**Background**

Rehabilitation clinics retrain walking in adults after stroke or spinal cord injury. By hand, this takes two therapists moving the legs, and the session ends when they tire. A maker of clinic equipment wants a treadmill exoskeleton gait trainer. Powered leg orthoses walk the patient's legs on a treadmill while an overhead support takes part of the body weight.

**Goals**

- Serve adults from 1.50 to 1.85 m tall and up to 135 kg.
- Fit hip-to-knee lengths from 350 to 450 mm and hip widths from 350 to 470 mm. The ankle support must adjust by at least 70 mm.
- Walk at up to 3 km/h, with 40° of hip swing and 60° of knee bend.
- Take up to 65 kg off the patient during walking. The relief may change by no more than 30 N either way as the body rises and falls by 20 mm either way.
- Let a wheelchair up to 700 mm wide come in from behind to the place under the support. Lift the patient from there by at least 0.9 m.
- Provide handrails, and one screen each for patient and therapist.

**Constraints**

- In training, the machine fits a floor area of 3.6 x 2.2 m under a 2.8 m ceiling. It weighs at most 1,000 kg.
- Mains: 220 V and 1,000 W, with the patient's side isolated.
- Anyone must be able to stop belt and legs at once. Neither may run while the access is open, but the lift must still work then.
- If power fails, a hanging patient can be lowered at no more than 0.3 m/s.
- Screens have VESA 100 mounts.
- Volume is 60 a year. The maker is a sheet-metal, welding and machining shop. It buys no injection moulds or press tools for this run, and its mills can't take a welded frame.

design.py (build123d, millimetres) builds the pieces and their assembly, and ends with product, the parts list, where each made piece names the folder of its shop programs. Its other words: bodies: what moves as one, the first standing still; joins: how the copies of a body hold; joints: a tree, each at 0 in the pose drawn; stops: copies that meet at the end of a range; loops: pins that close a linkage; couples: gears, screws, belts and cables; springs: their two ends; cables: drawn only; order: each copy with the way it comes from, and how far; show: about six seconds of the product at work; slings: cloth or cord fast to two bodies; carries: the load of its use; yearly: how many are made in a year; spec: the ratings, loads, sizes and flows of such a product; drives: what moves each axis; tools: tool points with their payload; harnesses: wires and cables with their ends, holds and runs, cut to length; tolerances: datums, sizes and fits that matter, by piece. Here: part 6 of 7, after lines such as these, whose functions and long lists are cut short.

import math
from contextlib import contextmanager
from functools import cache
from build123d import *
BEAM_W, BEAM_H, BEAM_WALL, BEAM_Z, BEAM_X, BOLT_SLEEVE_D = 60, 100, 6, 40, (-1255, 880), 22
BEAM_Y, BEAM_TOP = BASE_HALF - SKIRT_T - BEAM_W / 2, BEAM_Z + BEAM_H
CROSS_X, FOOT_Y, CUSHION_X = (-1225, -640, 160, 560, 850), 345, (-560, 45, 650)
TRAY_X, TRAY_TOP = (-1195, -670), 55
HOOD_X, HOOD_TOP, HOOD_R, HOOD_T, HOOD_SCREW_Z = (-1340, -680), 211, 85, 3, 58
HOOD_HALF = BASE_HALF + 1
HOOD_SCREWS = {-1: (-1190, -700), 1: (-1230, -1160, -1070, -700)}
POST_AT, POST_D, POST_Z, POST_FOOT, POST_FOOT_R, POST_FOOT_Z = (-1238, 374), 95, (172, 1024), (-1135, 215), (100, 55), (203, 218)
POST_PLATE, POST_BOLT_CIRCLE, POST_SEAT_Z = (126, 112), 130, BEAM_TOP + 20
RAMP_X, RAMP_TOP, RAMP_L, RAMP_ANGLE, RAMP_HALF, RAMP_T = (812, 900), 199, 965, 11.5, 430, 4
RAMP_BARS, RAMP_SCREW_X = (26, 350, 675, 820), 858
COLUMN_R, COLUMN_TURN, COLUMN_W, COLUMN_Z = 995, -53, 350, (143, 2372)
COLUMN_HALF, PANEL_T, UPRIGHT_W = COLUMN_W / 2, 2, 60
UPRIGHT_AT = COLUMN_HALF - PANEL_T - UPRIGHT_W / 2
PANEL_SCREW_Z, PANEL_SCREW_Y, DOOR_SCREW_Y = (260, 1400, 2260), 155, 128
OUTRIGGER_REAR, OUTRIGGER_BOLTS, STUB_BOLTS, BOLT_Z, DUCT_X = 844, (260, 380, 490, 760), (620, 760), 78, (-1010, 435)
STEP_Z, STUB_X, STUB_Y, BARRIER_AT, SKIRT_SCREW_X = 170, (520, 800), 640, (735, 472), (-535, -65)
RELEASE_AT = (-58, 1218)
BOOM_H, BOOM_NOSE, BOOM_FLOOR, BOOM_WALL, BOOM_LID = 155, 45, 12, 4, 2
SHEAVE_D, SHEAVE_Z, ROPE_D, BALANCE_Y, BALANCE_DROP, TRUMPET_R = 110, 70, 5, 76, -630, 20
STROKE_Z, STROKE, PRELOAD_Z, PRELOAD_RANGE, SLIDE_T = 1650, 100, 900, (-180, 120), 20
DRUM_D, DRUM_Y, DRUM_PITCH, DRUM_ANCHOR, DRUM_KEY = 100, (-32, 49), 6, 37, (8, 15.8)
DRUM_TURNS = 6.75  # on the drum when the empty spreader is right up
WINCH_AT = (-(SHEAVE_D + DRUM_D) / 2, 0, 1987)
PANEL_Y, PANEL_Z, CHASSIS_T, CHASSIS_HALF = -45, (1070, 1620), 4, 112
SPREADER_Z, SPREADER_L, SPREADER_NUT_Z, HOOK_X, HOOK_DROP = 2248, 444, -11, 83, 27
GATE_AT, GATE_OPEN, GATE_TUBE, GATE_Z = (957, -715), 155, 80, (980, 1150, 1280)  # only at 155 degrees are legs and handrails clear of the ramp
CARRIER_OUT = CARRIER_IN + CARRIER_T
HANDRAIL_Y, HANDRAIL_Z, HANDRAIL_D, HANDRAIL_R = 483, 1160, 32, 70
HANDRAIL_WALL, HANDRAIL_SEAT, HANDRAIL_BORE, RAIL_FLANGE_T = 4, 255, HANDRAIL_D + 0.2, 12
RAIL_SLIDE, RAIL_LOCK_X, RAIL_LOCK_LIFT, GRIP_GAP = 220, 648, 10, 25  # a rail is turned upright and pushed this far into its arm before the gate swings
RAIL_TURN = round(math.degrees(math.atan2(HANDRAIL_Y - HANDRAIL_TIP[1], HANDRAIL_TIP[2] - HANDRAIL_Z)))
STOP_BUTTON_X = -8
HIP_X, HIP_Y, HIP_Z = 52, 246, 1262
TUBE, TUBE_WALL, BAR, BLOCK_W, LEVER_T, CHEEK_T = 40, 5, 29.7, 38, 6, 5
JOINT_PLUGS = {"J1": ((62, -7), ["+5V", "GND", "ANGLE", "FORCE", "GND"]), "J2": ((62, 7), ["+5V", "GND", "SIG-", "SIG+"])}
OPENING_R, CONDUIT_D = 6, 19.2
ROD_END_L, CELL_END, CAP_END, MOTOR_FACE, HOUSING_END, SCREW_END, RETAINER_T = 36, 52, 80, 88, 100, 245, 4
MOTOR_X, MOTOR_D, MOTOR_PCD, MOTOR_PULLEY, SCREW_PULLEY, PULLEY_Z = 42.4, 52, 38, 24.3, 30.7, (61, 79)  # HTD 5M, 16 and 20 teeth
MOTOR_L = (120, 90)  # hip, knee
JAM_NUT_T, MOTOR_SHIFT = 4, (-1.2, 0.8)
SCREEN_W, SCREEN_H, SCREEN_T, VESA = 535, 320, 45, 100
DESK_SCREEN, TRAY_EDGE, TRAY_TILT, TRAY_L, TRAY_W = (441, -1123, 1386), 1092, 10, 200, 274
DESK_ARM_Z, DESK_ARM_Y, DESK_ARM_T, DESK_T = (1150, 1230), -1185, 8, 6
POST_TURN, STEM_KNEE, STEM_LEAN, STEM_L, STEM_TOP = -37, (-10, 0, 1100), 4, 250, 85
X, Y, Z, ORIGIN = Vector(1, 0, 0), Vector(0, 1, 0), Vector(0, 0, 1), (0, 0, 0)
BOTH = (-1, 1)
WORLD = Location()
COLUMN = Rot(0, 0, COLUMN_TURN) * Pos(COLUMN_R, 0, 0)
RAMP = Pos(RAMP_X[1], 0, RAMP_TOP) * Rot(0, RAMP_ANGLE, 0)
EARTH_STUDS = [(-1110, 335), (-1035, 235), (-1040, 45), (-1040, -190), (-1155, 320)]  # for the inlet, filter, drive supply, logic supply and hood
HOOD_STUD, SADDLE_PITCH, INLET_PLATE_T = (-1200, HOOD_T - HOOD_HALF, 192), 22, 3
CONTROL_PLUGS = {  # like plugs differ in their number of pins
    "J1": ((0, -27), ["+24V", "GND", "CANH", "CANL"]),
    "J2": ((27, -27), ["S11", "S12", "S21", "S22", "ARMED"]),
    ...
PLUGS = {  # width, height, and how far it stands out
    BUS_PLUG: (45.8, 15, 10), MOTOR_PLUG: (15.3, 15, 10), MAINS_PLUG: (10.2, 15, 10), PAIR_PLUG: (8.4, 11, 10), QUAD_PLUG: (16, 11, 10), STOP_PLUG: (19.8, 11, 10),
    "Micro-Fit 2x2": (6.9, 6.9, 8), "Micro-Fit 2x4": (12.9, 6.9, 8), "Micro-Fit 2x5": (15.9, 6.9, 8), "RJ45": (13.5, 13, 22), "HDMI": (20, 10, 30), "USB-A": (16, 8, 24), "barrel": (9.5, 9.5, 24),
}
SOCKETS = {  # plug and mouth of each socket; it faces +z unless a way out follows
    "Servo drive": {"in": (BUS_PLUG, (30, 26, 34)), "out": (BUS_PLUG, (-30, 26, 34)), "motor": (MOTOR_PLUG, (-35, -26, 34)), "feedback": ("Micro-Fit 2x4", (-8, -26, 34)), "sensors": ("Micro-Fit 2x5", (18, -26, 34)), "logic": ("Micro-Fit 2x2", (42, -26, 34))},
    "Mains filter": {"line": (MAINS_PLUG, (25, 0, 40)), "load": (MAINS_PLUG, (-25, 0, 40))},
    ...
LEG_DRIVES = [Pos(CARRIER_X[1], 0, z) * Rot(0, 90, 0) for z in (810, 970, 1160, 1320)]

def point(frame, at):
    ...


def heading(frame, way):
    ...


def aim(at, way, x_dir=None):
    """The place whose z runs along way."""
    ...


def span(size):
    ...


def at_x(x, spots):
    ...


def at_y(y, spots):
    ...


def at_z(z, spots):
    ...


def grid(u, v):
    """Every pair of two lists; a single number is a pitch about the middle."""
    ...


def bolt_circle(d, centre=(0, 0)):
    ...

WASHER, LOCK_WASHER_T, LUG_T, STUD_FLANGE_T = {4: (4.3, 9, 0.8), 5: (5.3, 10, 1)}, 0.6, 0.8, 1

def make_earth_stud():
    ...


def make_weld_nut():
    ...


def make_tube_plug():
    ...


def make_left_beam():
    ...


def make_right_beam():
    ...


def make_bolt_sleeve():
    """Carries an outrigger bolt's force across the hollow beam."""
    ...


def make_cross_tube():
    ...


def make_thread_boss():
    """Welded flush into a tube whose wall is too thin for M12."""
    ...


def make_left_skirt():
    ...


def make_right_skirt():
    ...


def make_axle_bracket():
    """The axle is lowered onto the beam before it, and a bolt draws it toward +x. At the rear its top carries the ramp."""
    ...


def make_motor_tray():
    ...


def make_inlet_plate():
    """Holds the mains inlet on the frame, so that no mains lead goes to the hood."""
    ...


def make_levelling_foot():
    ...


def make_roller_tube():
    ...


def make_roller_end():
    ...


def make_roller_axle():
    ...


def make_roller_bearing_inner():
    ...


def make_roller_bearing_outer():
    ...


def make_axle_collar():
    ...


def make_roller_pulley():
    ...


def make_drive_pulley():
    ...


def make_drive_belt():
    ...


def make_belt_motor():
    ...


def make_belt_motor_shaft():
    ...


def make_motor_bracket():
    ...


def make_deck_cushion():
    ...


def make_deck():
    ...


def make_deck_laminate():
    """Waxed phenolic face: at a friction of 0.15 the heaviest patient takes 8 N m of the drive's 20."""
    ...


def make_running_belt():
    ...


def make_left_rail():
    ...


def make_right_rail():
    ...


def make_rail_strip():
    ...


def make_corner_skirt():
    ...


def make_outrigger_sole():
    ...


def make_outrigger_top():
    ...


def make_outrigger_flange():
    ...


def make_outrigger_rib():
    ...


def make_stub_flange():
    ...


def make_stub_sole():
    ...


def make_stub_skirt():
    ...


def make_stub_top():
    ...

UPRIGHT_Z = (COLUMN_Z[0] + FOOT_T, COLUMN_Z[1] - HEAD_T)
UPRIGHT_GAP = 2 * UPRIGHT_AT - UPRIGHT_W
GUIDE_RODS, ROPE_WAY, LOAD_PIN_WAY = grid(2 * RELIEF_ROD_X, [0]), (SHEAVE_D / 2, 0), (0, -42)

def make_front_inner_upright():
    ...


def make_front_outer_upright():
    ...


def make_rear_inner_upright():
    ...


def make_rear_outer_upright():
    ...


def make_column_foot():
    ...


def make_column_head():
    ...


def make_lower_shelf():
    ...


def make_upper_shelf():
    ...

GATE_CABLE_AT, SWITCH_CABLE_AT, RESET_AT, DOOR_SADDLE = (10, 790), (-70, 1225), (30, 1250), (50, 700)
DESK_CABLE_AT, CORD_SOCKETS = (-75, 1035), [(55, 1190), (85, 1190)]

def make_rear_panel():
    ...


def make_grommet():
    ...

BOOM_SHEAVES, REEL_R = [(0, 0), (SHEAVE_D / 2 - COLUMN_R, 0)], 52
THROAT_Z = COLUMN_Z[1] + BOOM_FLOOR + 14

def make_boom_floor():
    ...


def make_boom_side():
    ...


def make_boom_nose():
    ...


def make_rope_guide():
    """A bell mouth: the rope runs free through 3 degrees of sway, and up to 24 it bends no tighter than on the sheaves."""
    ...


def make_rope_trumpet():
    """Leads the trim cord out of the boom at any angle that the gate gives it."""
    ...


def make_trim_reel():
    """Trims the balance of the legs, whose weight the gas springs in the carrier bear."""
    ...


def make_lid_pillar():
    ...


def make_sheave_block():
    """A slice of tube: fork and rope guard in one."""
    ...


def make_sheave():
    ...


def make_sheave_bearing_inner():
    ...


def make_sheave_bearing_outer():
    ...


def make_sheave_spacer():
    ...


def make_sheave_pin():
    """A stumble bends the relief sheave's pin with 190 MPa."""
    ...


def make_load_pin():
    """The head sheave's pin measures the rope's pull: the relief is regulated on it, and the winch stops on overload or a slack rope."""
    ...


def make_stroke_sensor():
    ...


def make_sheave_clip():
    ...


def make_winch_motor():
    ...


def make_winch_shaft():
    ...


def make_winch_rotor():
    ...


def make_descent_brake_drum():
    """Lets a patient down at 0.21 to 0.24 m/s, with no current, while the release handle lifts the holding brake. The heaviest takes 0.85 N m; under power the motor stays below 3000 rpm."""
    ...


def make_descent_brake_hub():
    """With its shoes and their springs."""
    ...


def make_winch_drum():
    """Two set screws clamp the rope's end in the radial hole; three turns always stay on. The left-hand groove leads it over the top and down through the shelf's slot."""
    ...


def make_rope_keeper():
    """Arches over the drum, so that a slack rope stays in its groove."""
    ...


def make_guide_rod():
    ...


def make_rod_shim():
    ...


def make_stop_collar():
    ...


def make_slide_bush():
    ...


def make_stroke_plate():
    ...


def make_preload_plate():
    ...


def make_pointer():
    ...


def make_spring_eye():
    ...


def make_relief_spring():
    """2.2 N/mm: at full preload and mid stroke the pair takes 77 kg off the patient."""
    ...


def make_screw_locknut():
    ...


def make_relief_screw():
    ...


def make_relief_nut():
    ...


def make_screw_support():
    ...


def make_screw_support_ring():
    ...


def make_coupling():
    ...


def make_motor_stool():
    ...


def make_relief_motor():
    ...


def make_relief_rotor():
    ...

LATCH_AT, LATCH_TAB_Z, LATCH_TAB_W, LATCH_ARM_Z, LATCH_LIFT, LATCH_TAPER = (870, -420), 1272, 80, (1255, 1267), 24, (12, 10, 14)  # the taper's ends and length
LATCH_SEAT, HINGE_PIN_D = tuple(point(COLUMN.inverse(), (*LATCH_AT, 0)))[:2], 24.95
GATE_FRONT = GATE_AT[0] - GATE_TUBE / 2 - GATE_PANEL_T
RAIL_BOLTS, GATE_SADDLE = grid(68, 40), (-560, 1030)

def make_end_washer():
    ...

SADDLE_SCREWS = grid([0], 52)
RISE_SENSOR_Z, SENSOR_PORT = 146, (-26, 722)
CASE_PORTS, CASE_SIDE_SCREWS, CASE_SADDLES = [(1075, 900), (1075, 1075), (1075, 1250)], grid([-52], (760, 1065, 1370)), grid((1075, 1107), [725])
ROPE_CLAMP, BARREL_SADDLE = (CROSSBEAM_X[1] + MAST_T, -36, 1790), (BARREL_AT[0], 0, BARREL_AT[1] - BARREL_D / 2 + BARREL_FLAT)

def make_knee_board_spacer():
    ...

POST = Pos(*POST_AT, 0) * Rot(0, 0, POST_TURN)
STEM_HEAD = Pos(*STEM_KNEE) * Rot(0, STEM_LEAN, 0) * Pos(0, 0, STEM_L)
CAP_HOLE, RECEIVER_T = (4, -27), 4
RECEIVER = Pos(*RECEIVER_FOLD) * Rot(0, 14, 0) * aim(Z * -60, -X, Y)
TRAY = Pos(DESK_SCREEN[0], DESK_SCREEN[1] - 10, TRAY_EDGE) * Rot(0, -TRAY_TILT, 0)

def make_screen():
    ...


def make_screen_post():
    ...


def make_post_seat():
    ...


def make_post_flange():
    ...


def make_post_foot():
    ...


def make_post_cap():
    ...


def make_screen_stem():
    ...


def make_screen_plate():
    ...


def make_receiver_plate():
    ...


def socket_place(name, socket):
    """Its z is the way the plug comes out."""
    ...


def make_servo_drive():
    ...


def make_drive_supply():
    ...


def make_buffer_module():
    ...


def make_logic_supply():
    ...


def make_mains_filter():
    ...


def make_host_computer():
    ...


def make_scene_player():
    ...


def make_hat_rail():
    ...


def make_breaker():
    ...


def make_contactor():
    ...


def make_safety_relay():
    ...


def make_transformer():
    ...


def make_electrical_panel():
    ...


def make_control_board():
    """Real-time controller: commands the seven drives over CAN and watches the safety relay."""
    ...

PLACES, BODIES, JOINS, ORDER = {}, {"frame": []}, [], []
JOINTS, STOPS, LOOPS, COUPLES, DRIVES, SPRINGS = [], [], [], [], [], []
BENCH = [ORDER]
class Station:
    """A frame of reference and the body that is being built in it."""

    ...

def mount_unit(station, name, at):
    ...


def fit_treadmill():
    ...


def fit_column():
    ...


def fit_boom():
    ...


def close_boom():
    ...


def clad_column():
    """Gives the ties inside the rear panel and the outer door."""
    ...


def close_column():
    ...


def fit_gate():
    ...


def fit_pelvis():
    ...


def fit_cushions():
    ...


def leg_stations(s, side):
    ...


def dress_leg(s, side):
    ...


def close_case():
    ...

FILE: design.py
def fit_handrails():
    """Upright and pushed back, the rails pass a hanging patient as the gate swings. With the plunger held they also pull right out."""
    for s, side in zip(BOTH, ("left", "right")):
        arm, name = Station(Pos(0, s * HANDRAIL_Y, GATE_Z[1]), "gate"), f"{side} handrail"
        bar, lock = arm.at(Pos(0, 0, HANDRAIL_Z - GATE_Z[1]) * Rot(90 + s * RAIL_TURN, 0, 0), name), arm.at(aim((RAIL_LOCK_X, 0, -30), -Z))
        with arm.aside(f"{name} arm", -X, 60):
            tube = arm.put("Handrail arm")
            flange = arm.put("Handrail flange", way=X, weld=tube)
            arm.put("Handrail socket", way=-X, weld=tube)
        arm.screws("Cap", 8, 30, at_x(GATE_FRONT - RAIL_FLANGE_T, RAIL_BOLTS), -X)
        with bar.aside(name, -X, 280):
            rail = bar.put("Handrail")
            bar.put("Handrail grip", way={"along": rail[0]}, glue=rail)
        plunger = lock.unit("Rail lock body", "Rail lock pin", f"{name} pin", travel=40)
        lock.joint(f"{name} pin", "slide", f"{name} pin", ORIGIN, Z, (0, RAIL_LOCK_LIFT), holds_by=plunger)
        reach, first = {"slide": [0, RAIL_SLIDE], "turn": span((0, -s * RAIL_TURN))}, {f"{name} pin": RAIL_LOCK_LIFT, f"{name}.turn": -s * RAIL_TURN}
        arm.joint(name, "turn-slide", name, (RAIL_LOCK_X, 0, HANDRAIL_Z - GATE_Z[1]), X, range=reach, after=first, holds_by=[plunger[1], *rail], comes_out=True)
        STOPS.append({"joint": f"{name}.slide", "at": RAIL_SLIDE, "between": rail + flange})
    button = Station(Pos(STOP_BUTTON_X, -HANDRAIL_Y, HANDRAIL_Z), "left handrail")
    button.put("Button saddle", clamp=["Handrail grip-1"])
    pair = button.unit("Stop box", "Stop mushroom", "stop mushroom", Z * 44)
    button.put("Saddle cap", way=-Z)
    button.screws("Cap", 5, 60, at_z(-11, SADDLE_SCREWS), -Z)
    button.joint("stop button", "slide", "stop mushroom", Z * 80, -Z, (0, 5), holds_by=pair)


def fit_post():
    base, post, head = Station(WORLD), Station(POST), Station(POST * STEM_HEAD)
    with base.aside("screen post"):
        flange = base.put("Post flange")
        post.put("Screen post", weld=flange)
    base.screws("Cap", 8, 25, at_z(POST_Z[0], bolt_circle(POST_BOLT_CIRCLE, POST_AT)), Z)
    base.put("Corner skirt", way=Y - X)
    base.screws("Button", 5, 10, at_y(HOOD_HALF, grid(HOOD_SCREWS[1][:2], [HOOD_SCREW_Z])), Y)
    base.put("Post foot", travel=850)
    base.screws("Set", 8, 12, [(POST_AT[0], POST_AT[1] + POST_D / 2 + 12, sum(POST_FOOT_Z) / 2)], Y)
    post.put("Post cap", Z * POST_Z[1])
    with post.aside("patient screen"):
        stem_copy = post.put("Screen stem")
        head.put("Screen plate", aim(X * 12.5, X, Y), X, weld=stem_copy)
        head.put("Receiver plate", way=-X, weld=stem_copy)
        head.put("Tube plug", Z * STEM_TOP, press=stem_copy)
        head.put("Screen", aim(X * 15.5, X, Y), X)
        head.screws("Button", 4, 10, at_x(12.5, grid(VESA, VESA)), -X)
        mount_unit(head, "Scene player", RECEIVER)
    post.screws("Set", 8, 25, [(-POST_D / 2, 0, POST_Z[1] - 15)], -X)


def close_hood():
    """Only its earth lead ties the hood to the frame. That is long enough to lift it 400 and set it down at the machine's right side."""
    base = Station(WORLD)
    with base.aside("hood"):
        top = base.put("Hood top")
        base.put("Hood skirt", way=-Z, weld=top)
        base.put("Hood side", way=-Z, weld=top)
        base.put("Hood lip", way=-Z, weld=top)
        base.put("Earth stud", aim(HOOD_STUD, Y), Y, 30, weld=["Hood skirt-1"])
        lug = earth_lug(len(EARTH_STUDS) + 1, -Z)
    for s in BOTH:
        base.screws("Button", 5, 10, at_y(s * HOOD_HALF, grid(HOOD_SCREWS[s][-2:], [HOOD_SCREW_Z])), Y * s)
    return lug


def fit_desk():
    base, desk = Station(WORLD), Station(Pos(*DESK_SCREEN))
    base.put("Desk arm", way=heading(COLUMN, X))
    base.at(COLUMN).screws("Button", 8, 16, at_x(COLUMN_HALF + DESK_ARM_T, grid([-PANEL_SCREW_Y], DESK_ARM_Z)), X)
    with base.aside("desk", -X):
        tray = base.put("Keyboard tray")
        desk.put("Screen", aim(ORIGIN, -X, -Z), -X)
        desk.screws("Button", 4, 12, at_x(DESK_T, grid(VESA, VESA)), X)
    base.screws("Button", 6, 16, at_x(DESK_SCREEN[0] + DESK_T + DESK_ARM_T, grid([DESK_ARM_Y], DESK_ARM_Z)), X)
    base.at(TRAY).put("Keyboard", X * -78, -X, 200, glue=tray)  # self-adhesive hook-and-loop tape
    base.at(TRAY).put("Wrist rest", (-168, -20, 0), travel=20, glue=tray)
    base.at(TRAY).put("Hand control", (-TRAY_L, 108, 0), -X, clamp=tray)


def fit_ramp():
    base, slope = Station(WORLD), Station(RAMP)
    bars = grid(RAMP_BARS, [-RAMP_T - 12.5])
    with base.aside("ramp"):
        plate = base.put("Ramp plate")
        slope.put("Ramp bar", at_y(0, bars), -Z, weld=plate)
        base.put("Ramp mat", glue=plate)
        for s in BOTH:
            base.put("Ramp cheek", Y * s * (RAMP_HALF + 2.5), Y * s)
            slope.screws("Button", 6, 16, at_y(s * (RAMP_HALF + 5), bars), Y * s)
    base.screws("Button", 8, 16, at_z(RAMP_TOP, grid([RAMP_SCREW_X], 2 * BEAM_Y)), Z)


# ---------------------------------------------------------------- Wiring
#
# 220 V, 4.5 A: inlet with switch and fuses, filter, isolating transformer, breaker, both supplies. Earth goes to a stud on the frame;
# filter, supplies and hood each have a lead to a stud of their own. The mains cord is detachable, and no mains leaves the hood.
# 48 V, 15.6 A: drive supply, buffer, two contactors in series, and the bus through drives 1 to 7: belt, relief, winch, left knee and hip, right knee and hip.
# The heaviest patient at full speed takes 330 W for the belt and a mean of 250 W for legs and relief; the buffer gives the peaks of each stride. The winch runs only while belt and legs stand.
# Motors at their rated torque: belt 18 A, hip, relief and winch 9.5 A, knee 5 A. The 5.08 plugs are of the high-current kind, and the leg motors' plugs Micro-Fit+.
# 24 V, four outputs of 3.15 A: logic supply to the drives' logic (in the bus, with CAN), control board, safety relay, host, player and their screens.
# The CAN terminators are switched on in drives 1 and 7, the ends of the bus. Each cable's screen has a pin of its own at both ends.
# Each drive feeds its motor, and by its feedback plug the encoder, the brake (relief, winch) and the limit switch (winch).
# Its sensor plug reads the joint board with its load cell (legs), or the load pin and the stroke sensor (winch).
# The rise sensor takes 24 V and CAN from drive 4's logic plug. While the links are within 20 degrees of the locked height, the controller ends hip flexion at 20 degrees, which keeps
# the knee covers 28 off the handrails at any setting; and at the locked height it stops the winch as soon as the load pin shows the frame taking the patient's weight.
# In training it makes the relief motor follow the load pin through each bob, and stops belt and legs if the legs sink too low for the leg length that the therapist has keyed in.
# The stop button (coiled cord, control board, trunk) opens the safety relay, which drops both contactors and both enable wires of the bus.
# LIFT ENABLE feeds the safe torque off and the brakes of relief and winch, so that these close without software. GAIT ENABLE feeds that of belt and legs, and drops with the gate switch and the light barrier too.
# After the stop button the relay closes again only on the reset button, and only if the mirror contacts show both contactors open. ARMED tells the control board its state.
# Gate switch and light barrier leave the contactors closed; GAIT ENABLE then comes back only on the reset button, with the gate shut and the beam clear.

HARNESSES = []
CORE_COLOURS = ("brown", "blue", "white", "black", "grey", "pink", "violet")
MAINS = [("L", "1.5 mm2 brown", 4.5), ("N", "1.5 mm2 blue", 4.5)]
ISOLATED = [("L1", "1.5 mm2 brown", 4.3), ("L2", "1.5 mm2 black", 4.3)]
POWER = [("+48V", "2.5 mm2 flex red", 15.6), ("0V", "2.5 mm2 flex black", 15.6)]
LOGIC = [("+24V", "0.5 mm2 flex orange", 2.5), ("GND", "0.5 mm2 flex blue", 2.5)]
ENABLE = [("LIFT ENABLE", "0.5 mm2 flex violet", 1.2), ("GAIT ENABLE", "0.5 mm2 flex grey", 0.3)]
ENCODER, STOP_LOOP = ["+5V", "GND", "DATA+", "DATA-"], CONTROL_PLUGS["J2"][1]
FEEDBACK_SCREEN = 8  # every drive's feedback plug: 1 to 4 encoder, 5 and 6 brake, 7 limit switch, 8 screen
LOAD_PINS, STROKE_PINS = (1, 2, 3, 5), (6, 7, 4, 10)  # every drive's sensor plug: 1 and 6 +5V, 2 and 7 GND, 3 and 4 analogue inputs, 5 and 10 screens
M8_TWO_OUTPUTS, M8_ONE_OUTPUT = (1, 3, 2, 4), (1, 3, 4, 2)  # IEC 60947-5-2: 1 supply, 3 0 V, 4 output, 2 second output or screen


class Spot:
    """An end or a hold of a harness. A free length starts at its first point."""

    def __init__(self, kind, name, points, **entry):
        self.kind, self.name, self.points, self.entry = kind, name, points, entry


def placed(copy):
    name, number = copy.rsplit("-", 1)
    return PLACES[name][int(number) - 1]


def end(copy, name, by, place, stands=0, **more):
    at = placed(copy) * place
    return Spot("ends", f"{copy} {name}", [point(at, Z * stands), point(at, Z * (stands + 12))], on=copy, by=by, at=list(at.position), out=list(heading(at, Z)), row=list(heading(at, X)), **more)


def plug(copy, socket):
    name = copy.rsplit("-", 1)[0]
    by = SOCKETS[name][socket][0]
    return end(copy, socket, by, socket_place(name, socket), PLUGS[by][2], keyed="coding pins", **({"amps": 23, "mm2": 4} if "5.08" in by else {}))


def lead(copy, name, at, out, pitch=2):
    return end(copy, name, "lead", aim(at, out), pitch=pitch)


def terminals(copy, side, height):
    return end(copy, "front" if side > 0 else "rear", "ferrule", Pos(0, 32 * side, height), 5, pitch=16)


def header(copy, ref):
    if copy.startswith("Control"):
        start, out = Vector(*CONTROL_PLUGS[ref][0], 11), Z
    else:
        start, out = Vector(*JOINT_PLUGS[ref][0], 3.7) + X * 6, X
    return Spot("ends", f"{copy} {ref}", [point(placed(copy), start + out * k) for k in (0, 10)], board=copy, ref=ref)


def hold(station, at, along, **how):
    spot = point(station.frame, at)
    return Spot("holds", next(iter(how.values()), "breakout") + f" at {spot.Z:.0f}", [spot], **how, at=list(spot), along=list(heading(station.frame, along)))


def mount(station, on, at, up, along, d):
    """Sticks a tie mount on a copy, and ties a bundle of diameter d to it."""
    copy = station.put("Tie mount", aim(at, up, along), up, 20, glue=[on])
    return hold(station, Vector(at) + up * (4.7 + d / 2), along, tie=copy[0])


def saddle(station, at, up, along, d):
    """Screws a saddle on, and ties a bundle of diameter d to it."""
    seat = station.at(aim(at, up, along))
    copy = seat.put("Tie saddle", travel=20)
    seat.screws("Button", 3, 6, at_z(3, grid([0], SADDLE_PITCH)), Z)
    return hold(station, Vector(at) + up * (4.7 + d / 2), along, tie=copy[0])


def via(station, *spots):
    return [point(station.frame, spot) for spot in spots]


def wires(a, b, kinds, first=(1, 1)):
    return {"wires": [[net, f"{a.name}.{first[0] + k}", f"{b.name}.{first[1] + k}", size, amps] for k, (net, size, amps) in enumerate(kinds)]}


def cable(a, b, kind, d, nets=(), amps=0.1, first=(1, 1), pins=((), ())):
    """The cores, and last the screen, take an end's pins in turn from first, unless pins lists them."""
    strands = [*zip(nets, CORE_COLOURS), *[("GND", "screen")] * ("screened" in kind)]
    at_a, at_b = (listed or range(pin, pin + len(strands)) for pin, listed in zip(first, pins))
    cores = {"cores": [[net, str(pin_a), str(pin_b), colour, amps] for (net, colour), pin_a, pin_b in zip(strands, at_a, at_b)]} if nets else {"amps": amps}
    return {"cables": [{"kind": kind, "d": d, "from": a.name, "to": b.name, **cores}]}


def feedback_pins(nets):
    return *range(1, len(nets) + 1), FEEDBACK_SCREEN


def signals(nets, size="AWG24"):
    return [(net, f"{size} {colour}", 0.2) for net, colour in zip(nets, CORE_COLOURS)]


def phases(size, amps):
    return [(net, f"{size} silicone {colour}", amps) for net, colour in zip("UVW", ("black", "brown", "grey"))]


def bus(a, b):
    """Behind the belt's drive, 12 A of the supply are left at most."""
    return wires(a, b, [(net, size, 12) for net, size, _ in POWER] + LOGIC + ENABLE) | cable(a, b, "2x0.25 screened robot cable", 4, ["CANH", "CANL"], first=(7, 7))


def harness(name, runs, *connections):
    """A run lists ends, holds and the points between, and may end in its cover. Its free lengths are measured along the points; a number adds slack."""
    entry = {"name": name, "after": ORDER[-1]["put"][0], "ends": {}, "holds": {}, "runs": []}
    for run in runs:
        stops, way, cover = [], [], {}
        for item in run:
            if isinstance(item, str):
                cover = {"cover": item}
            elif isinstance(item, Spot):
                entry[item.kind][item.name] = item.entry
                if stops:
                    line = last.points + [Vector(p) for p in way if not isinstance(p, int)] + item.points[::-1]
                    stops += [round(sum((b - a).length for a, b in zip(line, line[1:])) + sum(p for p in way if isinstance(p, int))), *[list(p) for p in way if not isinstance(p, int)]]
                stops.append(item.name)
                last, way = item, []
            else:
                way.append(item)
        entry["runs"].append({"via": stops, **cover})
    HARNESSES.append(entry | {kind: [row for c in connections for row in c.get(kind, [])] for kind in ("wires", "cables")})


def jumper(name, a, way, b, kinds, first=(1, 1)):
    harness(name, [[a, *way, b, "twisted"]], wires(a, b, kinds, first))


def earth_lug(number, way):
    """A ring terminal on a stud, under a lock washer and a locknut."""
    stud = f"Earth stud-{number}"
    seat = Station(placed(stud) * Pos(0, 0, STUD_FLANGE_T))
    seat.put("Lock washer", Z * LUG_T, travel=12)
    seat.nuts("Locknut", 5, [Z * (LUG_T + LOCK_WASHER_T)], Z, 12)
    return end(stud, "ring", "ring M5", aim(Z * STUD_FLANGE_T, heading(placed(stud).inverse(), way), Z), 12)


def bond(name, a, way, b):
    harness(f"{name} earth", [[a, *way, b]], wires(a, b, [("PE", "1.5 mm2 green-yellow", 0)]))


def wire_supply(hood_lug):
    inlet, earth = (end("Mains inlet-1", name, "spade 6.3", Pos(x, 0, -28) * Rot(180, 0, 0), 12, pitch=10) for name, x in (("line", 8), ("earth", -15)))
    jumper("Inlet", inlet, [(-1046, 330, 168), (-1073, 280, 150)], plug("Mains filter-1", "line"), MAINS)
    bond("Inlet", earth, [(-1063, 345, 150), (-1060, 335, 75)], earth_lug(1, X))
    for number, name, tab, way, between in (
        (2, "Mains filter", aim((40, 18, 25), X), Y, (-1025, 280, 72)),
        (3, "Drive supply", aim((85, -57.5, 25), -Y), -Y, (-1033, 0, 72)),
        (4, "Logic supply", aim((55, 28, 20), X), -Y, (-1030, -250, 68)),
    ):
        bond(name, end(f"{name}-1", "earth", "spade 6.3", tab, 12), [between], earth_lug(number, way))
    bond("Hood", hood_lug, [(-1203, -405, 152), (-1290, -290, 150), (-1200, -120, 155), (-1300, 50, 150), (-1205, 200, 150), (-1186, 290, 115), (-1186, 318, 75), 20], earth_lug(5, -X))
    jumper("Primary", plug("Mains filter-1", "load"), [(-1125, 255, 150), (-1125, 205, 155)], lead("Transformer-1", "primary", (-20, 55, 73), Z, 4), MAINS)
    jumper("Secondary", lead("Transformer-1", "secondary", (45, -35, 73), Z, 4), [(-1040, 70, 160), (-955, -35, 155)], terminals("Breaker-1", -1, 55), ISOLATED)
    jumper("Drive supply", terminals("Breaker-1", 1, 55), [(-1025, -42, 148), (-1075, -12, 140)], plug("Drive supply-1", "mains"), ISOLATED)
    jumper("Logic supply", plug("Drive supply-1", "through"), [(-1163, -220, 135), (-1160, -262, 130)], plug("Logic supply-1", "mains"), ISOLATED)
    jumper("Buffer", plug("Drive supply-1", "out"), [(-1075, -105, 150), (-1020, 5, 170), (-900, 75, 175)], plug("Buffer module-1", "in"), POWER)
    jumper("First contactor", plug("Buffer module-1", "out"), [(-850, 65, 182), (-985, -70, 182)], terminals("Contactor-1", 1, 70), POWER)
    jumper("Second contactor", terminals("Contactor-1", -1, 70), [(-935, -108, 175), (-935, -142, 175)], terminals("Contactor-2", -1, 70), POWER)
    feed, enable, drive = terminals("Contactor-2", 1, 70), plug("Safety relay-1", "enable"), plug("Servo drive-1", "in")
    runs = [[feed, (-995, -135, 192), (-930, -65, 192), (-880, -33, 150), drive, "twisted"], [enable, (-1000, -180, 185), (-915, -130, 188), (-882, -50, 150), drive]]
    harness("Bus feed", runs, wires(feed, drive, POWER), wires(enable, drive, ENABLE, (1, 5)))
    jumper("Relay supply", plug("Logic supply-1", "relay"), [(-1095, -265, 155), (-1025, -212, 168)], plug("Safety relay-1", "supply"), LOGIC)
    for k, way in enumerate(([(-962, -180, 184), (-962, -115, 184)], [(-985, -182, 178), (-978, -157, 178)])):
        relay, coil = plug("Safety relay-1", f"coil {k + 1}"), plug(f"Contactor-{k + 1}", "coil")
        jumper(f"Coil {k + 1}", relay, way, coil, signals([f"K{k + 1}", "GND", f"MIRROR{k + 1}A", f"MIRROR{k + 1}B"], "0.5 mm2"))
    ties = [mount(Station(WORLD), "Motor tray-1", (x, y, TRAY_TOP), Z, along, 4) for x, y, along in ((-900, -268, X), (-820, -175, Y))]
    feed, logic = plug("Logic supply-1", "drives"), plug("Servo drive-1", "logic")
    harness("Logic feed", [[feed, (-1060, -275, 120), (-1020, -268, 66), ties[0], (-835, -250, 66), ties[1], (-803, -115, 85), (-803, -50, 125), logic, "twisted"]], wires(feed, logic, LOGIC))
    motor, drive = lead("Belt motor-1", "power", (-15, 0, -240), -Z, 4.8), plug("Servo drive-1", "motor")
    harness("Belt motor", [[motor, (-945, 35, 130), (-855, -10, 160), (-826, -80, 150), drive, "sleeve"]], wires(motor, drive, phases("AWG12", 18)))
    motor, drive = lead("Belt motor-1", "encoder", (15, 0, -240), -Z), plug("Servo drive-1", "feedback")
    harness("Belt encoder", [[motor, (-905, 50, 125), (-830, 15, 150), (-822, -40, 150), drive]], cable(motor, drive, "4x0.14 screened cable", 4, ENCODER, pins=((), feedback_pins(ENCODER))))


def wire_trunk(wall, *door):
    """From the hood through the left beam and the outrigger to the column, and up the post."""
    base, column, post, head = Station(WORLD), Station(COLUMN).within(-Y * 200), Station(POST), Station(POST * STEM_HEAD)
    duct = mount(base, "Motor tray-1", (DUCT_X[0], -335, TRAY_TOP), Z, Y, 17)
    near, far = (mount(base.within(-Y * y), "Cross tube-1", (CROSS_X[0], y, BEAM_Z + BEAM_W), Z, Y, 9) for y in (-220, 230))
    stem_tie = hold(post, (STEM_KNEE[0] + 4, -17.5, 1150), Z, tie="Screen stem-1")
    fork = hold(base, (DUCT_X[1], -490, BOLT_Z), Y)
    low, middle, top = (mount(column, "Front outer upright-1", (UPRIGHT_GAP / 2, -UPRIGHT_AT, z), -X, Z, d) for z, d in ((340, 16), (680, 16), (1020, 14)))
    last = mount(column, "Electrical panel-1", (CHASSIS_HALF - CHASSIS_T, -138, 1280), -X, Z, 10)
    bus_out, bus_in, relay, board = plug("Servo drive-1", "out"), plug("Servo drive-2", "in"), plug("Safety relay-1", "stop"), header("Control board-1", "J2")
    watch, barrier = plug("Safety relay-1", "barrier"), end("Light barrier-1", "plug", "M8 4", aim(ORIGIN, -Z), 30)
    host_feed, host, player_feed, player = plug("Logic supply-1", "host"), plug("Host computer-1", "power"), plug("Logic supply-1", "player"), plug("Scene player-1", "power")
    host_net, player_net = plug("Host computer-1", "network"), plug("Scene player-1", "network")
    gate_in, switch, reset_in, button = plug("Safety relay-1", "gate"), lead("Gate switch-1", "lead", (0, 10, 8), Y), plug("Safety relay-1", "reset"), lead("Reset button-1", "leads", Z * -16, -Z)
    (x, z), rear = SWITCH_CABLE_AT, COLUMN_HALF - PANEL_T
    arm = mount(Station(COLUMN), "Latch arm-1", (LATCH_SEAT[0], 350, LATCH_ARM_Z[0]), -Z, Y, 5)
    harness(
        "Trunk",
        [
            [bus_out, (-880, -115, 135), (-900, -235, 100), (-995, -285, 80), duct, "sleeve"],
            [relay, (-935, -235, 180), (-950, -275, 150), (-1000, -295, 85), duct],
            [watch, (-915, -205, 185), (-920, -260, 150), (-995, -290, 85), duct],
            [gate_in, (-965, -235, 192), (-975, -275, 160), (-1003, -298, 90), duct],
            [reset_in, (-987, -235, 190), (-995, -275, 155), (-1008, -298, 90), duct],
            [host_feed, (-1070, -315, 130), (-1025, -290, 100), duct],
            [duct, (-1000, -385, 85), *[(x, -BEAM_Y, 100) for x in range(-940, 261, 200)], (390, -395, 97), fork, "braid"],
            [fork, (470, -525, 60), (560, -495, 50), (700, -475, 60), (BARRIER_AT[0], -BARRIER_AT[1], 105), barrier],
            [fork, *via(column, (-270, 10, 72), (-160, 5, 72), (-55, 0, 78), (0, -10, 150), (80, -120, 260)), low, middle, top, "braid"],
            [top, *via(column, (85, -135, 1120), (45, -125, 1150)), bus_in],
            [top, *via(column, (95, -130, 1170), (50, -115, 1230)), board],
            [middle, *via(column, (95, -130, 730), (120, -80, 745), (150, 30, 745), (162, 72, 800)), *door, "ties"],
            [door[1], *via(column, (140, 60, 1195), (120, 40, 1235)), button],
            [door[1], *via(column, (150, 82, 1200), (100, 115, z), (80, 158, z)), wall, *via(column, (-15, 155, z), (x + 10, 135, z), (x, rear, z), (x - 8, 225, z + 5), (LATCH_SEAT[0], 310, z + 20)), arm, switch],
            [top, last],
            [last, *via(column, (70, -145, 1330), (15, -158, 1360)), host],
            [last, *via(column, (85, -145, 1345), (45, -158, 1378)), host_net],
            [duct, (-1030, -290, 75), (-1075, -245, 70), (-1170, -245, 85), (-1215, -265, 110), near],
            [player_feed, (-1175, -325, 130), (-1220, -280, 115), near],
            [near, far, (-1235, 320, 112), (POST_AT[0], 355, 160), *via(post, (*CAP_HOLE, 980), (*CAP_HOLE, 1050)), stem_tie, "ties"],
            [stem_tie, *via(head, (-62, -40, -130)), player_net],
            [stem_tie, *via(head, (-62, -22, -130)), player],
        ],
        bus(bus_out, bus_in),
        cable(relay, board, "5x0.25 cable", 5, STOP_LOOP),
        cable(gate_in, switch, "4x0.25 cable", 4.8, ["+24V", "GND", "GATE1", "GATE2"]),
        cable(reset_in, button, "2x0.25 cable", 4, ["RESET1", "RESET2"]),
        cable(watch, barrier, "4x0.25 cable", 4.8, ["+24V", "GND", "OSSD1", "OSSD2"], pins=((), M8_TWO_OUTPUTS)),
        cable(host_feed, host, "2x0.75 cable", 5, ["+24V", "GND"], 2.5),
        cable(player_feed, player, "2x0.75 cable", 5, ["+24V", "GND"], 1.5),
        cable(host_net, player_net, "Cat6", 5),
    )
    for name, kind, d, a, b, way in (
        ("Patient screen video", "HDMI cable", 5, "video", "video", [(-66, 52, -145), (-25, 75, -180), (22, 97, -160)]),
        ("Patient screen supply", "2x0.5 cable", 4, "outlet", "power", [(-64, 26, -130), (-25, 45, -162), (22, 66, -148)]),
    ):
        a, b = plug("Scene player-1", a), plug("Screen-1", b)
        harness(name, [[a, *via(head, *way), b]], cable(a, b, kind, d, ["+24V", "GND"] * (d == 4)))


def wire_column():
    column = Station(COLUMN).within(-Y * 200)
    for name, number, s, heights, spots, out, ways in (
        ("Relief", 2, -1, (480, 1000), [(-12, -30, -110), (12, -30, -110)], -Y, [(-60, -125, 385), (-60, -135, 1085)]),
        ("Winch", 3, 1, (2020, 1720), [(10, -85, 170), (10, -61, 170)], X, [(40, -110, 2140), (55, -135, 1615)]),
    ):
        ties = [mount(column, f"Front {'outer' if s > 0 else 'inner'} upright-1", (s * UPRIGHT_GAP / 2, -UPRIGHT_AT, z), -X * s, Z, 9) for z in heights]
        power, feedback = (lead(f"{name} motor-1", use, at, out, 3) for use, at in zip(("power", "encoder and brake"), spots))
        plugs = [plug(f"Servo drive-{number}", socket) for socket in ("motor", "feedback")]
        first, last = via(column, *ways)
        runs = [[power, first, ties[0]], [feedback, first, ties[0]], [*ties, "ties"], *[[ties[1], last, socket] for socket in plugs]]
        nets = ENCODER + ["BRAKE+", "BRAKE-"] + ["LIMIT"] * (name == "Winch")
        connections = [wires(power, plugs[0], phases("AWG16", 9.5)), cable(feedback, plugs[1], f"{len(nets)}x0.14 screened cable", 4.6, nets, 0.4, pins=((), feedback_pins(nets)))]
        if name == "Winch":
            inputs, pin, eye = plug("Servo drive-3", "sensors"), end("Load pin-1", "plug", "M8 4", aim((-10, 0, -LOAD_PIN_WAY[1]), -X), 30), lead("Stroke sensor-1", "lead", (0, 10, 8), Y)
            runs += [[pin, *via(column, (*LOAD_PIN_WAY, UPRIGHT_Z[1] - 20), (85, -125, 2150)), ties[0]], [eye, *via(column, (65, -95, 1880), (98, -138, 1790)), ties[1]], [ties[1], last, inputs]]
            connections += [cable(inputs, sensor, "3x0.14 screened cable", 3.5, ["+5V", "GND", net], pins=pins) for sensor, net, *pins in ((pin, "LOAD", LOAD_PINS, M8_ONE_OUTPUT), (eye, "STROKE", STROKE_PINS, ()))]
        harness(f"{name} motor", runs, *connections)
    a, b = plug("Servo drive-2", "out"), plug("Servo drive-3", "in")
    ties = [mount(column, "Electrical panel-1", (-95, PANEL_Y, z), -Y, Z, 9) for z in (1250, 1325)]
    harness("Column bus", [[a, *via(column, (-50, -120, 1170), (-90, -70, 1215)), *ties, *via(column, (-93, -70, 1480), (-50, -120, 1520)), b, "ties"]], bus(a, b))
    jumper("Controller", plug("Servo drive-2", "logic"), via(column, (55, -112, 1105), (75, -95, 1170), (10, -95, 1215)), header("Control board-1", "J1"), signals(CONTROL_PLUGS["J1"][1]))
    a, b = header("Control board-1", "J5"), plug("Host computer-1", "usb")
    harness("Host link", [[a, *via(column, (0, -135, 1300), (-25, -160, 1360)), b]], cable(a, b, "3x0.08 USB cable", 3.5, ["D-", "D+", "GND"], first=(2, 2)))


def wire_gate(sensor_tie):
    column, gate = Station(COLUMN), Station(WORLD, "gate")
    a, b, back = plug("Servo drive-3", "out"), plug("Servo drive-4", "in"), 2 * GATE_AT[0] - GATE_FRONT
    panel = [mount(column.within(-Y * 200), "Electrical panel-1", (95, PANEL_Y, z), -Y, Z, 9) for z in (1450, 1095)]
    door = [mount(column.within(Y * 40), "Outer door-1", (COLUMN_HALF - PANEL_T, -30, z), -X, Z, 9) for z in (960, 880)]
    wall = saddle(column, (COLUMN_HALF, *DOOR_SADDLE), X, Z, 11)
    arm = [saddle(gate, (back, *GATE_SADDLE), X, Z, 11), *[mount(gate, "Gate back-1", (back, y, 1110), X, Y, 11) for y in (-460, -280)]]
    x, z = CASE_PORTS[1]
    runs = [
        [a, *via(column, (50, -120, 1520), (93, -70, 1495)), *panel, *via(column, (100, -58, 1055), (155, -45, 1010)), *door, *via(column, (152, -12, 820), (COLUMN_HALF, *GATE_CABLE_AT), (197, 32, 760)), wall, "ties"],
        [wall, (810, -870, 600), (940, -760, 610), (1010, -600, 780), arm[0], (1008, -535, 1093), *arm[1:], (x - 10, -170, z), (x, -CARRIER_OUT, z), (x + 10, 20, z - 40), (x, 26, 810), b, "grey sleeve"],
    ]
    harness("Gate bus", runs, bus(a, b))
    a, b = lead("Rise sensor-1", "lead", (0, -10, 7), -Y), plug("Servo drive-4", "logic")
    y, z = SENSOR_PORT
    harness("Rise sensor", [[a, sensor_tie, (900, -8, z + 15), (945, y, z), (1000, y, z), (1050, y, z + 2), (1062, y, z + 32), b]], cable(a, b, "4x0.25 CAN cable", 4.8, CONTROL_PLUGS["J1"][1]))
    for k, (low, high) in enumerate(zip(LEG_DRIVES, LEG_DRIVES[1:]), 4):
        a, b = plug(f"Servo drive-{k}", "out"), plug(f"Servo drive-{k + 1}", "in")
        harness(f"Case bus {k - 3}", [[a, (1058, 30, low.position.Z + 50), (1058, 30, high.position.Z - 50), b]], bus(a, b))

def wire_leg(s, side):
    """Motors and boards unplug, and conduit and gland are split, so an actuator or a leg comes off with the harness whole."""
    beam, _, sleeve_, _, _ = leg_stations(s, side)
    gate, n = Station(WORLD, "gate"), 1 + (s > 0)
    hip = Station(placed(f"Pulley cap-{2 * n - 1}"), f"{side} hip actuator")
    x, z = CASE_PORTS[1 + s]
    gland = hold(gate, (x, 1 - CARRIER_OUT, z), Y, by=f"Conduit gland-{n}")
    y, (down, low) = -125 - 13 * s, CASE_SADDLES[n - 1]
    tie = saddle(gate, (down, -CARRIER_OUT, low), -Y, Z, CONDUIT_D + 3)
    loop = [(x, -122, z - 5), (down, -152 - 14 * s, z - 55), 4, tie]
    if s < 0:
        loop += [(down - 50, y + 20, 650), (920, y, 645), (795, y, 735), (690, y - 25, 865), (580, y - 70, 1005)]
    else:
        loop += [(down - 50, y + 20, 645), (920, y, 635), (785, y, 720), (700, y, 850), (615, y - 20, 990)]
        loop += [(495, -115, 1120), saddle(Station(WORLD, "pelvis"), BARREL_SADDLE, -Z, Y, CONDUIT_D + 3), (495, 105, 1125), (540, 170, 1060), (520, HIP_Y, 1075)]
    bracket = hold(beam, (395, 0, -113), Vector(1, 0, -1), tie=f"Conduit bracket-{n}")
    under = mount(hip, f"Pulley cap-{2 * n - 1}", (-21, 0, CELL_END + 14), -X, Z, 11)
    flank = hold(hip, (MOTOR_X - 23, s * 21, 185), Z, tie=f"Hip motor-{n}")
    nose = mount(beam, f"Hip beam-{n}", (25, s * TUBE / 2, 48), Y * s, X, 7)
    cheek = hold(sleeve_, (-65, s * 16, 187), Z, tie=f"Knee cheek-{2 * n - (s < 0)}")
    runs = [[gland, *loop, bracket, "conduit 14"], [bracket, *via(beam, (355, 0, -74)), 4, under, *via(beam, (255, s * 15, -70), (225, s * 26, -38)), flank, *via(beam, (135, s * 28, -20), (85, s * 28, 35)), nose]]
    runs.append([nose, *via(beam, (-20, s * 30, 35), (-42, s * 30, -12), (-125, s * 20, -25), (-160, s * 10, -75), (-125, s * 10, -125), (-68, s * 14, -160)), cheek, "sleeve"])
    connections = []
    for k, name, length, size, amps, fork, ways in (
        (0, "Hip", MOTOR_L[0], "AWG16", 9.5, (under, flank), (via(beam, (262, s * 25, -60), (255, s * 33, -15)), via(beam, (120, s * 31, -7 * s)))),
        (1, "Knee", MOTOR_L[1], "AWG18", 5, (cheek, cheek), (via(sleeve_, (-78, s * 33, 150)), via(sleeve_, (-52, s * 33, 150), (-28, s * 33, 105)))),
    ):
        drive, number = f"Servo drive-{2 * n + 3 - k}", 2 * n - 1 + k
        motor = end(f"{name} motor-{n}", "plug", "Micro-Fit 2x4", aim((0, MOTOR_D / 2 + 6, MOTOR_FACE + length - 32), -Z, X), 8, amps=12.5, mm2=1.5)
        power, feedback, inputs, board = plug(drive, "motor"), plug(drive, "feedback"), plug(drive, "sensors"), header(f"Joint board-{number}", "J1")
        runs += [[socket, (x + 5, -24, socket.points[0].Z + math.copysign(20, z - socket.points[0].Z)), gland] for socket in (power, feedback, inputs)]
        runs += [[fork[0], *ways[0], motor], [fork[1], *ways[1], board]]
        connections += [wires(power, motor, phases(size, amps)), cable(feedback, motor, "4x0.08 screened robot cable", 3, ENCODER, first=(1, 4), pins=(feedback_pins(ENCODER), ())), cable(inputs, board, "4x0.08 screened robot cable", 3, JOINT_PLUGS["J1"][1][:4])]
    harness(f"{side.capitalize()} leg", runs, *connections)
    for k, (name, station, way) in enumerate((("hip", beam, [(322, 35, -45), (250, 37, -45), (130, 37, -35), (95, 32, 7 * s)]), ("knee", sleeve_, [(-40, 36, 148), (-25, 38, 100)]))):
        cell = lead(f"Load cell-{2 * n - 1 + k}", "leads", (0, s * 13, (ROD_END_L + JAM_NUT_T + CELL_END) / 2), Y * s, 1)
        jumper(f"{side.capitalize()} {name} load cell", cell, via(station, *[(u, s * v, w) for u, v, w in way]), header(f"Joint board-{2 * n - 1 + k}", "J2"), signals(JOINT_PLUGS["J2"][1], "AWG28 flex"))


def wire_desk():
    column = Station(COLUMN)
    for k, (name, ref) in enumerate((("Stop button", "J3"), ("Hand control", "J4"))):
        nets, (x, z) = [net for net in CONTROL_PLUGS[ref][1] if net], CORD_SOCKETS[k]
        jumper(name, lead(f"Cord socket-{k + 1}", "leads", Z * -10, -Z), [*via(column, (x + 10, -110, z + 50)), 50], header("Control board-1", ref), signals(nets))
    video, outlet, picture, supply = plug("Host computer-1", "video"), plug("Host computer-1", "outlet"), plug("Screen-2", "video"), plug("Screen-2", "power")
    inside = mount(column.within(-Y * 200), "Electrical panel-1", (CHASSIS_HALF - CHASSIS_T, -100, 1320), -X, Z, 8)
    outside = mount(column, "Outer door-1", (COLUMN_HALF, DESK_CABLE_AT[0], 1160), X, Z, 8)
    runs = [[socket, *via(column, (x, -160, 1440), (100, -110, 1380)), inside] for socket, x in ((video, 80), (outlet, 60))]
    runs += [[inside, *via(column, (100, -95, 1075), (COLUMN_HALF, *DESK_CABLE_AT), (205, -75, 1075)), outside, "ties"]]
    runs += [[outside, *via(column, (195, -110, z - 30)), (540, -1060, z), (470, -970, z), socket] for socket, z in ((picture, 1286), (supply, 1316))]
    harness("Desk screen", runs, cable(video, picture, "HDMI cable", 5), cable(outlet, supply, "2x0.5 cable", 4, ["+24V", "GND"], 1))


fit_treadmill()
fit_post()
fit_column()
fit_boom()
column_ties = clad_column()
sensor_tie = fit_gate()
fit_pelvis()
wire_column()
close_boom()
wire_gate(sensor_tie)
wire_leg(-1, "left")
wire_leg(1, "right")
close_case()
dress_leg(-1, "left")
dress_leg(1, "right")
fit_cushions()
BENCH.append([])  # these steps come last; they are drawn first, as harnesses end on their pieces
close_column()
hood_lug = close_hood()
fit_desk()
fit_handrails()
fit_ramp()
CLOSING = BENCH.pop()
wire_supply(hood_lug)
wire_trunk(*column_ties)
wire_desk()
ORDER.extend(CLOSING)


# ---------------------------------------------------------------- Ropes and coiled cords

ROPE_TOP = COLUMN_Z[1] + BOOM_FLOOR + SHEAVE_Z


def rope_way(body, x, y, z, way):
    return [body, list(point(COLUMN, (x, y, z))), list(heading(COLUMN, way))]


def coiled(path, r, turns):
    """Points and headings of a helix wound along a path, two to the turn."""
    spine, count = Edge.make_spline([Vector(p) for p in path]), 2 * turns
    for k in range(count + 1):
        along, side = spine % (k / count), (-1) ** k
        out = along.cross(X + Y).normalized() * side
        yield [round(v, 1) for v in spine @ (k / count) + out * r], [round(v, 3) for v in along.cross(out) + along * (spine.length / count / math.pi / r)]


def cords():
    """The coiled cords of the stop button and the hand control, from their units to the sockets on the column."""
    stop_end, hand_end = ([rope_way("frame", x, -COLUMN_HALF - y, z, Y) for y in (30, 4)] for x, z in CORD_SOCKETS)
    y, z = -HANDRAIL_Y, HANDRAIL_Z
    stop = [["left handrail", [STOP_BUTTON_X + 42.5, y - 25, z + 52], [1, 0, 0]], ["left handrail", [110, y - 16, z - 20], [1, 0, -0.2]], ["gate", [365, y - 12, z - 18], [1, 0, 0]]]
    stop += [["gate", [390, y - 40, z - 45], [0, -0.5, -1]], *[["frame", *p] for p in coiled([(388, -548, 1081), (355, -630, 1057), (335, -775, 1036), (400, -890, 1052), (447, -942, 1095)], 6, 60)]]
    grip = placed("Hand control-1") * Rot(-30, 0, 0)
    hand = [["frame", list(point(grip, (-16, 0, -102))), list(heading(grip, -Z))], ["frame", [238, -1106, 900], [0, 0, -1]]]
    hand += [["frame", *p] for p in coiled([(235, -1109, 860), (240, -1112, 794), (262, -1127, 760), (300, -1142, 800), (330, -1142, 897), (375, -1115, 1010)], 7, 36)]
    hand.append(["frame", [455, -1060, 1075], [1, 1, 1]])
    return [{"d": 4.8, "finish": "black rubber", "through": stop + stop_end}, {"d": 3.5, "finish": "#dcdcd2 plastic", "through": hand + hand_end}]


def ropes():
    r, relief = SHEAVE_D / 2, STROKE_Z + SLIDE_T / 2 + SHEAVE_Z
    patient = [rope_way("frame", -r, DRUM_ANCHOR - DRUM_TURNS * DRUM_PITCH, WINCH_AT[2], -Z), rope_way("stroke plate", -r, 0, relief, -Z), rope_way("stroke plate", 0, 0, relief - r, X), rope_way("stroke plate", r, 0, relief, Z)]
    (head, _), (tip, _) = BOOM_SHEAVES
    patient += [rope_way("frame", head + r, 0, ROPE_TOP, Z), rope_way("frame", head, 0, ROPE_TOP + r, -X), rope_way("frame", tip, 0, ROPE_TOP + r, -X), rope_way("frame", tip - r, 0, ROPE_TOP, -Z)]
    patient.append(rope_way("frame", -COLUMN_R, 0, THROAT_Z, -Z))
    fall = [patient[-1], ["spreader", [0, 0, SPREADER_Z + 106], [0, 0, -1]]]
    clamp, drop = Vector(ROPE_CLAMP) + Vector(12, -22, 0), point(COLUMN, (BALANCE_DROP, BALANCE_Y + 4, COLUMN_Z[1] - 5))
    slant = list((clamp - drop).normalized())
    balance = [rope_way("frame", BALANCE_DROP, BALANCE_Y, COLUMN_Z[1] + BOOM_FLOOR + 30, -Z)]
    balance += [["frame", list(drop), slant], ["pelvis", list(clamp + Z * 20 - Vector(slant) * 25), slant], ["pelvis", list(clamp), [0, 0, -1]]]
    balance += [["pelvis", [525, -85, 1525], [0.2, -0.2, -1]], ["pelvis", [590, -110, 1375], [0.1, 0, -1]], ["pelvis", [545, -110, 965], [-0.1, 0, -1]]]  # its free tail
    bowden = [rope_way("frame", RELEASE_AT[0], -150, RELEASE_AT[1] + 50, Z), rope_way("frame", -95, -150, 1700, Z), rope_way("frame", -95, -145, 2120, Z), rope_way("frame", -105, -103, 2185, Y)]
    return [{"d": ROPE_D, "finish": "steel", "through": patient}, {"d": ROPE_D, "finish": "steel", "through": fall}, {"d": 4, "finish": "#9a9a98 fabric", "through": balance}, {"d": 5, "finish": "black rubber", "through": bowden}]


def stride(left_hip, left_knee, right_hip, right_knee, rise, belt):
    return {"move": {"left hip": left_hip, "left knee": left_knee, "right hip": right_hip, "right knee": right_knee, "rise": rise, "stroke": 50 - 8 * (rise + 30), "belt": belt}, "seconds": 0.45, "steady": True}


GAIT = [(25, 4), (8, 14), (-15, 8), (16, 62)]  # hip and knee at heel strike, mid stance, push-off and mid swing

if __name__ == "__main__":
    assembly = Compound(children=[
        PLACES["Left beam"][0] * make_left_beam(),  # Left beam-1
        *[at * make_cross_tube() for at in PLACES["Cross tube"]],  # Cross tube
        PLACES["Right beam"][0] * make_right_beam(),  # Right beam-1
        PLACES["Motor tray"][0] * make_motor_tray(),  # Motor tray-1
        *[at * make_weld_nut() for at in PLACES["Weld nut"]],  # Weld nut
        *[at * make_earth_stud() for at in PLACES["Earth stud"]],  # Earth stud
        PLACES["Post seat"][0] * make_post_seat(),  # Post seat-1
        PLACES["Inlet plate"][0] * make_inlet_plate(),  # Inlet plate-1
        *[at * make_thread_boss() for at in PLACES["Thread boss"]],  # Thread boss
        *[at * make_bolt_sleeve() for at in PLACES["Bolt sleeve"]],  # Bolt sleeve
        *[at * make_axle_bracket() for at in PLACES["Axle bracket"]],  # Axle bracket
        PLACES["Left skirt"][0] * make_left_skirt(),  # Left skirt-1
        PLACES["Right skirt"][0] * make_right_skirt(),  # Right skirt-1
        *[at * make_levelling_foot() for at in PLACES["Levelling foot"]],  # Levelling foot
        PLACES["Outrigger sole"][0] * make_outrigger_sole(),  # Outrigger sole-1
        PLACES["Outrigger flange"][0] * make_outrigger_flange(),  # Outrigger flange-1
        *[at * make_outrigger_rib() for at in PLACES["Outrigger rib"]],  # Outrigger rib
        PLACES["Outrigger top"][0] * make_outrigger_top(),  # Outrigger top-1
        PLACES["Stub sole"][0] * make_stub_sole(),  # Stub sole-1
        PLACES["Stub flange"][0] * make_stub_flange(),  # Stub flange-1
        PLACES["Stub skirt"][0] * make_stub_skirt(),  # Stub skirt-1
        PLACES["Stub top"][0] * make_stub_top(),  # Stub top-1
        *[at * make_deck_cushion() for at in PLACES["Deck cushion"]],  # Deck cushion
        PLACES["Running belt"][0] * make_running_belt(),  # Running belt-1
        PLACES["Deck"][0] * make_deck(),  # Deck-1
        PLACES["Deck laminate"][0] * make_deck_laminate(),  # Deck laminate-1
        *[at * make_roller_tube() for at in PLACES["Roller tube"]],  # Roller tube
        *[at * make_roller_end() for at in PLACES["Roller end"]],  # Roller end
        *[at * make_roller_axle() for at in PLACES["Roller axle"]],  # Roller axle
        *[at * make_roller_bearing_inner() for at in PLACES["Roller bearing inner"]],  # Roller bearing inner
        *[at * make_roller_bearing_outer() for at in PLACES["Roller bearing outer"]],  # Roller bearing outer
        *[at * make_axle_collar() for at in PLACES["Axle collar"]],  # Axle collar
        PLACES["Roller pulley"][0] * make_roller_pulley(),  # Roller pulley-1
        PLACES["Drive belt"][0] * make_drive_belt(),  # Drive belt-1
        PLACES["Left rail"][0] * make_left_rail(),  # Left rail-1
        *[at * make_rail_strip() for at in PLACES["Rail strip"]],  # Rail strip
        PLACES["Right rail"][0] * make_right_rail(),  # Right rail-1
        PLACES["Motor bracket"][0] * make_motor_bracket(),  # Motor bracket-1
        PLACES["Belt motor"][0] * make_belt_motor(),  # Belt motor-1
        PLACES["Belt motor shaft"][0] * make_belt_motor_shaft(),  # Belt motor shaft-1
        PLACES["Drive pulley"][0] * make_drive_pulley(),  # Drive pulley-1
        PLACES["Mains filter"][0] * make_mains_filter(),  # Mains filter-1
        PLACES["Drive supply"][0] * make_drive_supply(),  # Drive supply-1
        PLACES["Logic supply"][0] * make_logic_supply(),  # Logic supply-1
        PLACES["Hat rail"][0] * make_hat_rail(),  # Hat rail-1
        *[at * make_servo_drive() for at in PLACES["Servo drive"]],  # Servo drive
        PLACES["Buffer module"][0] * make_buffer_module(),  # Buffer module-1
        PLACES["Breaker"][0] * make_breaker(),  # Breaker-1
        *[at * make_contactor() for at in PLACES["Contactor"]],  # Contactor
        PLACES["Safety relay"][0] * make_safety_relay(),  # Safety relay-1
        PLACES["Transformer"][0] * make_transformer(),  # Transformer-1
        PLACES["Post flange"][0] * make_post_flange(),  # Post flange-1
        PLACES["Screen post"][0] * make_screen_post(),  # Screen post-1
        PLACES["Corner skirt"][0] * make_corner_skirt(),  # Corner skirt-1
        PLACES["Post foot"][0] * make_post_foot(),  # Post foot-1
        PLACES["Post cap"][0] * make_post_cap(),  # Post cap-1
        PLACES["Screen stem"][0] * make_screen_stem(),  # Screen stem-1
        PLACES["Screen plate"][0] * make_screen_plate(),  # Screen plate-1
        PLACES["Receiver plate"][0] * make_receiver_plate(),  # Receiver plate-1
        PLACES["Tube plug"][0] * make_tube_plug(),  # Tube plug-1
        *[at * make_screen() for at in PLACES["Screen"]],  # Screen
        PLACES["Scene player"][0] * make_scene_player(),  # Scene player-1
        PLACES["Column foot"][0] * make_column_foot(),  # Column foot-1
        PLACES["Front inner upright"][0] * make_front_inner_upright(),  # Front inner upright-1
        PLACES["Front outer upright"][0] * make_front_outer_upright(),  # Front outer upright-1
        PLACES["Rear inner upright"][0] * make_rear_inner_upright(),  # Rear inner upright-1
        PLACES["Rear outer upright"][0] * make_rear_outer_upright(),  # Rear outer upright-1
        PLACES["Lower shelf"][0] * make_lower_shelf(),  # Lower shelf-1
        PLACES["Upper shelf"][0] * make_upper_shelf(),  # Upper shelf-1
        PLACES["Column head"][0] * make_column_head(),  # Column head-1
        *[at * make_guide_rod() for at in PLACES["Guide rod"]],  # Guide rod
        *[at * make_stop_collar() for at in PLACES["Stop collar"]],  # Stop collar
        PLACES["Preload plate"][0] * make_preload_plate(),  # Preload plate-1
        *[at * make_slide_bush() for at in PLACES["Slide bush"]],  # Slide bush
        *[at * make_spring_eye() for at in PLACES["Spring eye"]],  # Spring eye
        *[at * make_pointer() for at in PLACES["Pointer"]],  # Pointer
        PLACES["Stroke plate"][0] * make_stroke_plate(),  # Stroke plate-1
        *[at * make_rod_shim() for at in PLACES["Rod shim"]],  # Rod shim
        PLACES["Screw support"][0] * make_screw_support(),  # Screw support-1
        PLACES["Screw support ring"][0] * make_screw_support_ring(),  # Screw support ring-1
        PLACES["Relief nut"][0] * make_relief_nut(),  # Relief nut-1
        PLACES["Relief screw"][0] * make_relief_screw(),  # Relief screw-1
        PLACES["Screw locknut"][0] * make_screw_locknut(),  # Screw locknut-1
        PLACES["Motor stool"][0] * make_motor_stool(),  # Motor stool-1
        PLACES["Coupling"][0] * make_coupling(),  # Coupling-1
        PLACES["Relief motor"][0] * make_relief_motor(),  # Relief motor-1
        PLACES["Relief rotor"][0] * make_relief_rotor(),  # Relief rotor-1
        *[at * make_relief_spring() for at in PLACES["Relief spring"]],  # Relief spring
        *[at * make_sheave_block() for at in PLACES["Sheave block"]],  # Sheave block
        *[at * make_sheave() for at in PLACES["Sheave"]],  # Sheave
        *[at * make_sheave_bearing_inner() for at in PLACES["Sheave bearing inner"]],  # Sheave bearing inner
        *[at * make_sheave_bearing_outer() for at in PLACES["Sheave bearing outer"]],  # Sheave bearing outer
        *[at * make_sheave_spacer() for at in PLACES["Sheave spacer"]],  # Sheave spacer
        *[at * make_sheave_pin() for at in PLACES["Sheave pin"]],  # Sheave pin
        *[at * make_sheave_clip() for at in PLACES["Sheave clip"]],  # Sheave clip
        PLACES["Winch motor"][0] * make_winch_motor(),  # Winch motor-1
        PLACES["Winch shaft"][0] * make_winch_shaft(),  # Winch shaft-1
        PLACES["Winch rotor"][0] * make_winch_rotor(),  # Winch rotor-1
        PLACES["Descent brake drum"][0] * make_descent_brake_drum(),  # Descent brake drum-1
        PLACES["Descent brake hub"][0] * make_descent_brake_hub(),  # Descent brake hub-1
        PLACES["Winch drum"][0] * make_winch_drum(),  # Winch drum-1
        *[at * make_end_washer() for at in PLACES["End washer"]],  # End washer
        PLACES["Rope keeper"][0] * make_rope_keeper(),  # Rope keeper-1
        PLACES["Stroke sensor"][0] * make_stroke_sensor(),  # Stroke sensor-1
        PLACES["Electrical panel"][0] * make_electrical_panel(),  # Electrical panel-1
        PLACES["Host computer"][0] * make_host_computer(),  # Host computer-1
        *[at * make_knee_board_spacer() for at in PLACES["Knee board spacer"]],  # Knee board spacer
        PLACES["Control board"][0] * make_control_board(),  # Control board-1
        PLACES["Boom floor"][0] * make_boom_floor(),  # Boom floor-1
        *[at * make_lid_pillar() for at in PLACES["Lid pillar"]],  # Lid pillar
        *[at * make_boom_side() for at in PLACES["Boom side"]],  # Boom side
        PLACES["Boom nose"][0] * make_boom_nose(),  # Boom nose-1
        PLACES["Rope guide"][0] * make_rope_guide(),  # Rope guide-1
        PLACES["Rope trumpet"][0] * make_rope_trumpet(),  # Rope trumpet-1
        PLACES["Load pin"][0] * make_load_pin(),  # Load pin-1
        PLACES["Trim reel"][0] * make_trim_reel(),  # Trim reel-1
        PLACES["Rear panel"][0] * make_rear_panel(),  # Rear panel-1
        *[at * make_grommet() for at in PLACES["Grommet"]],  # Grommet
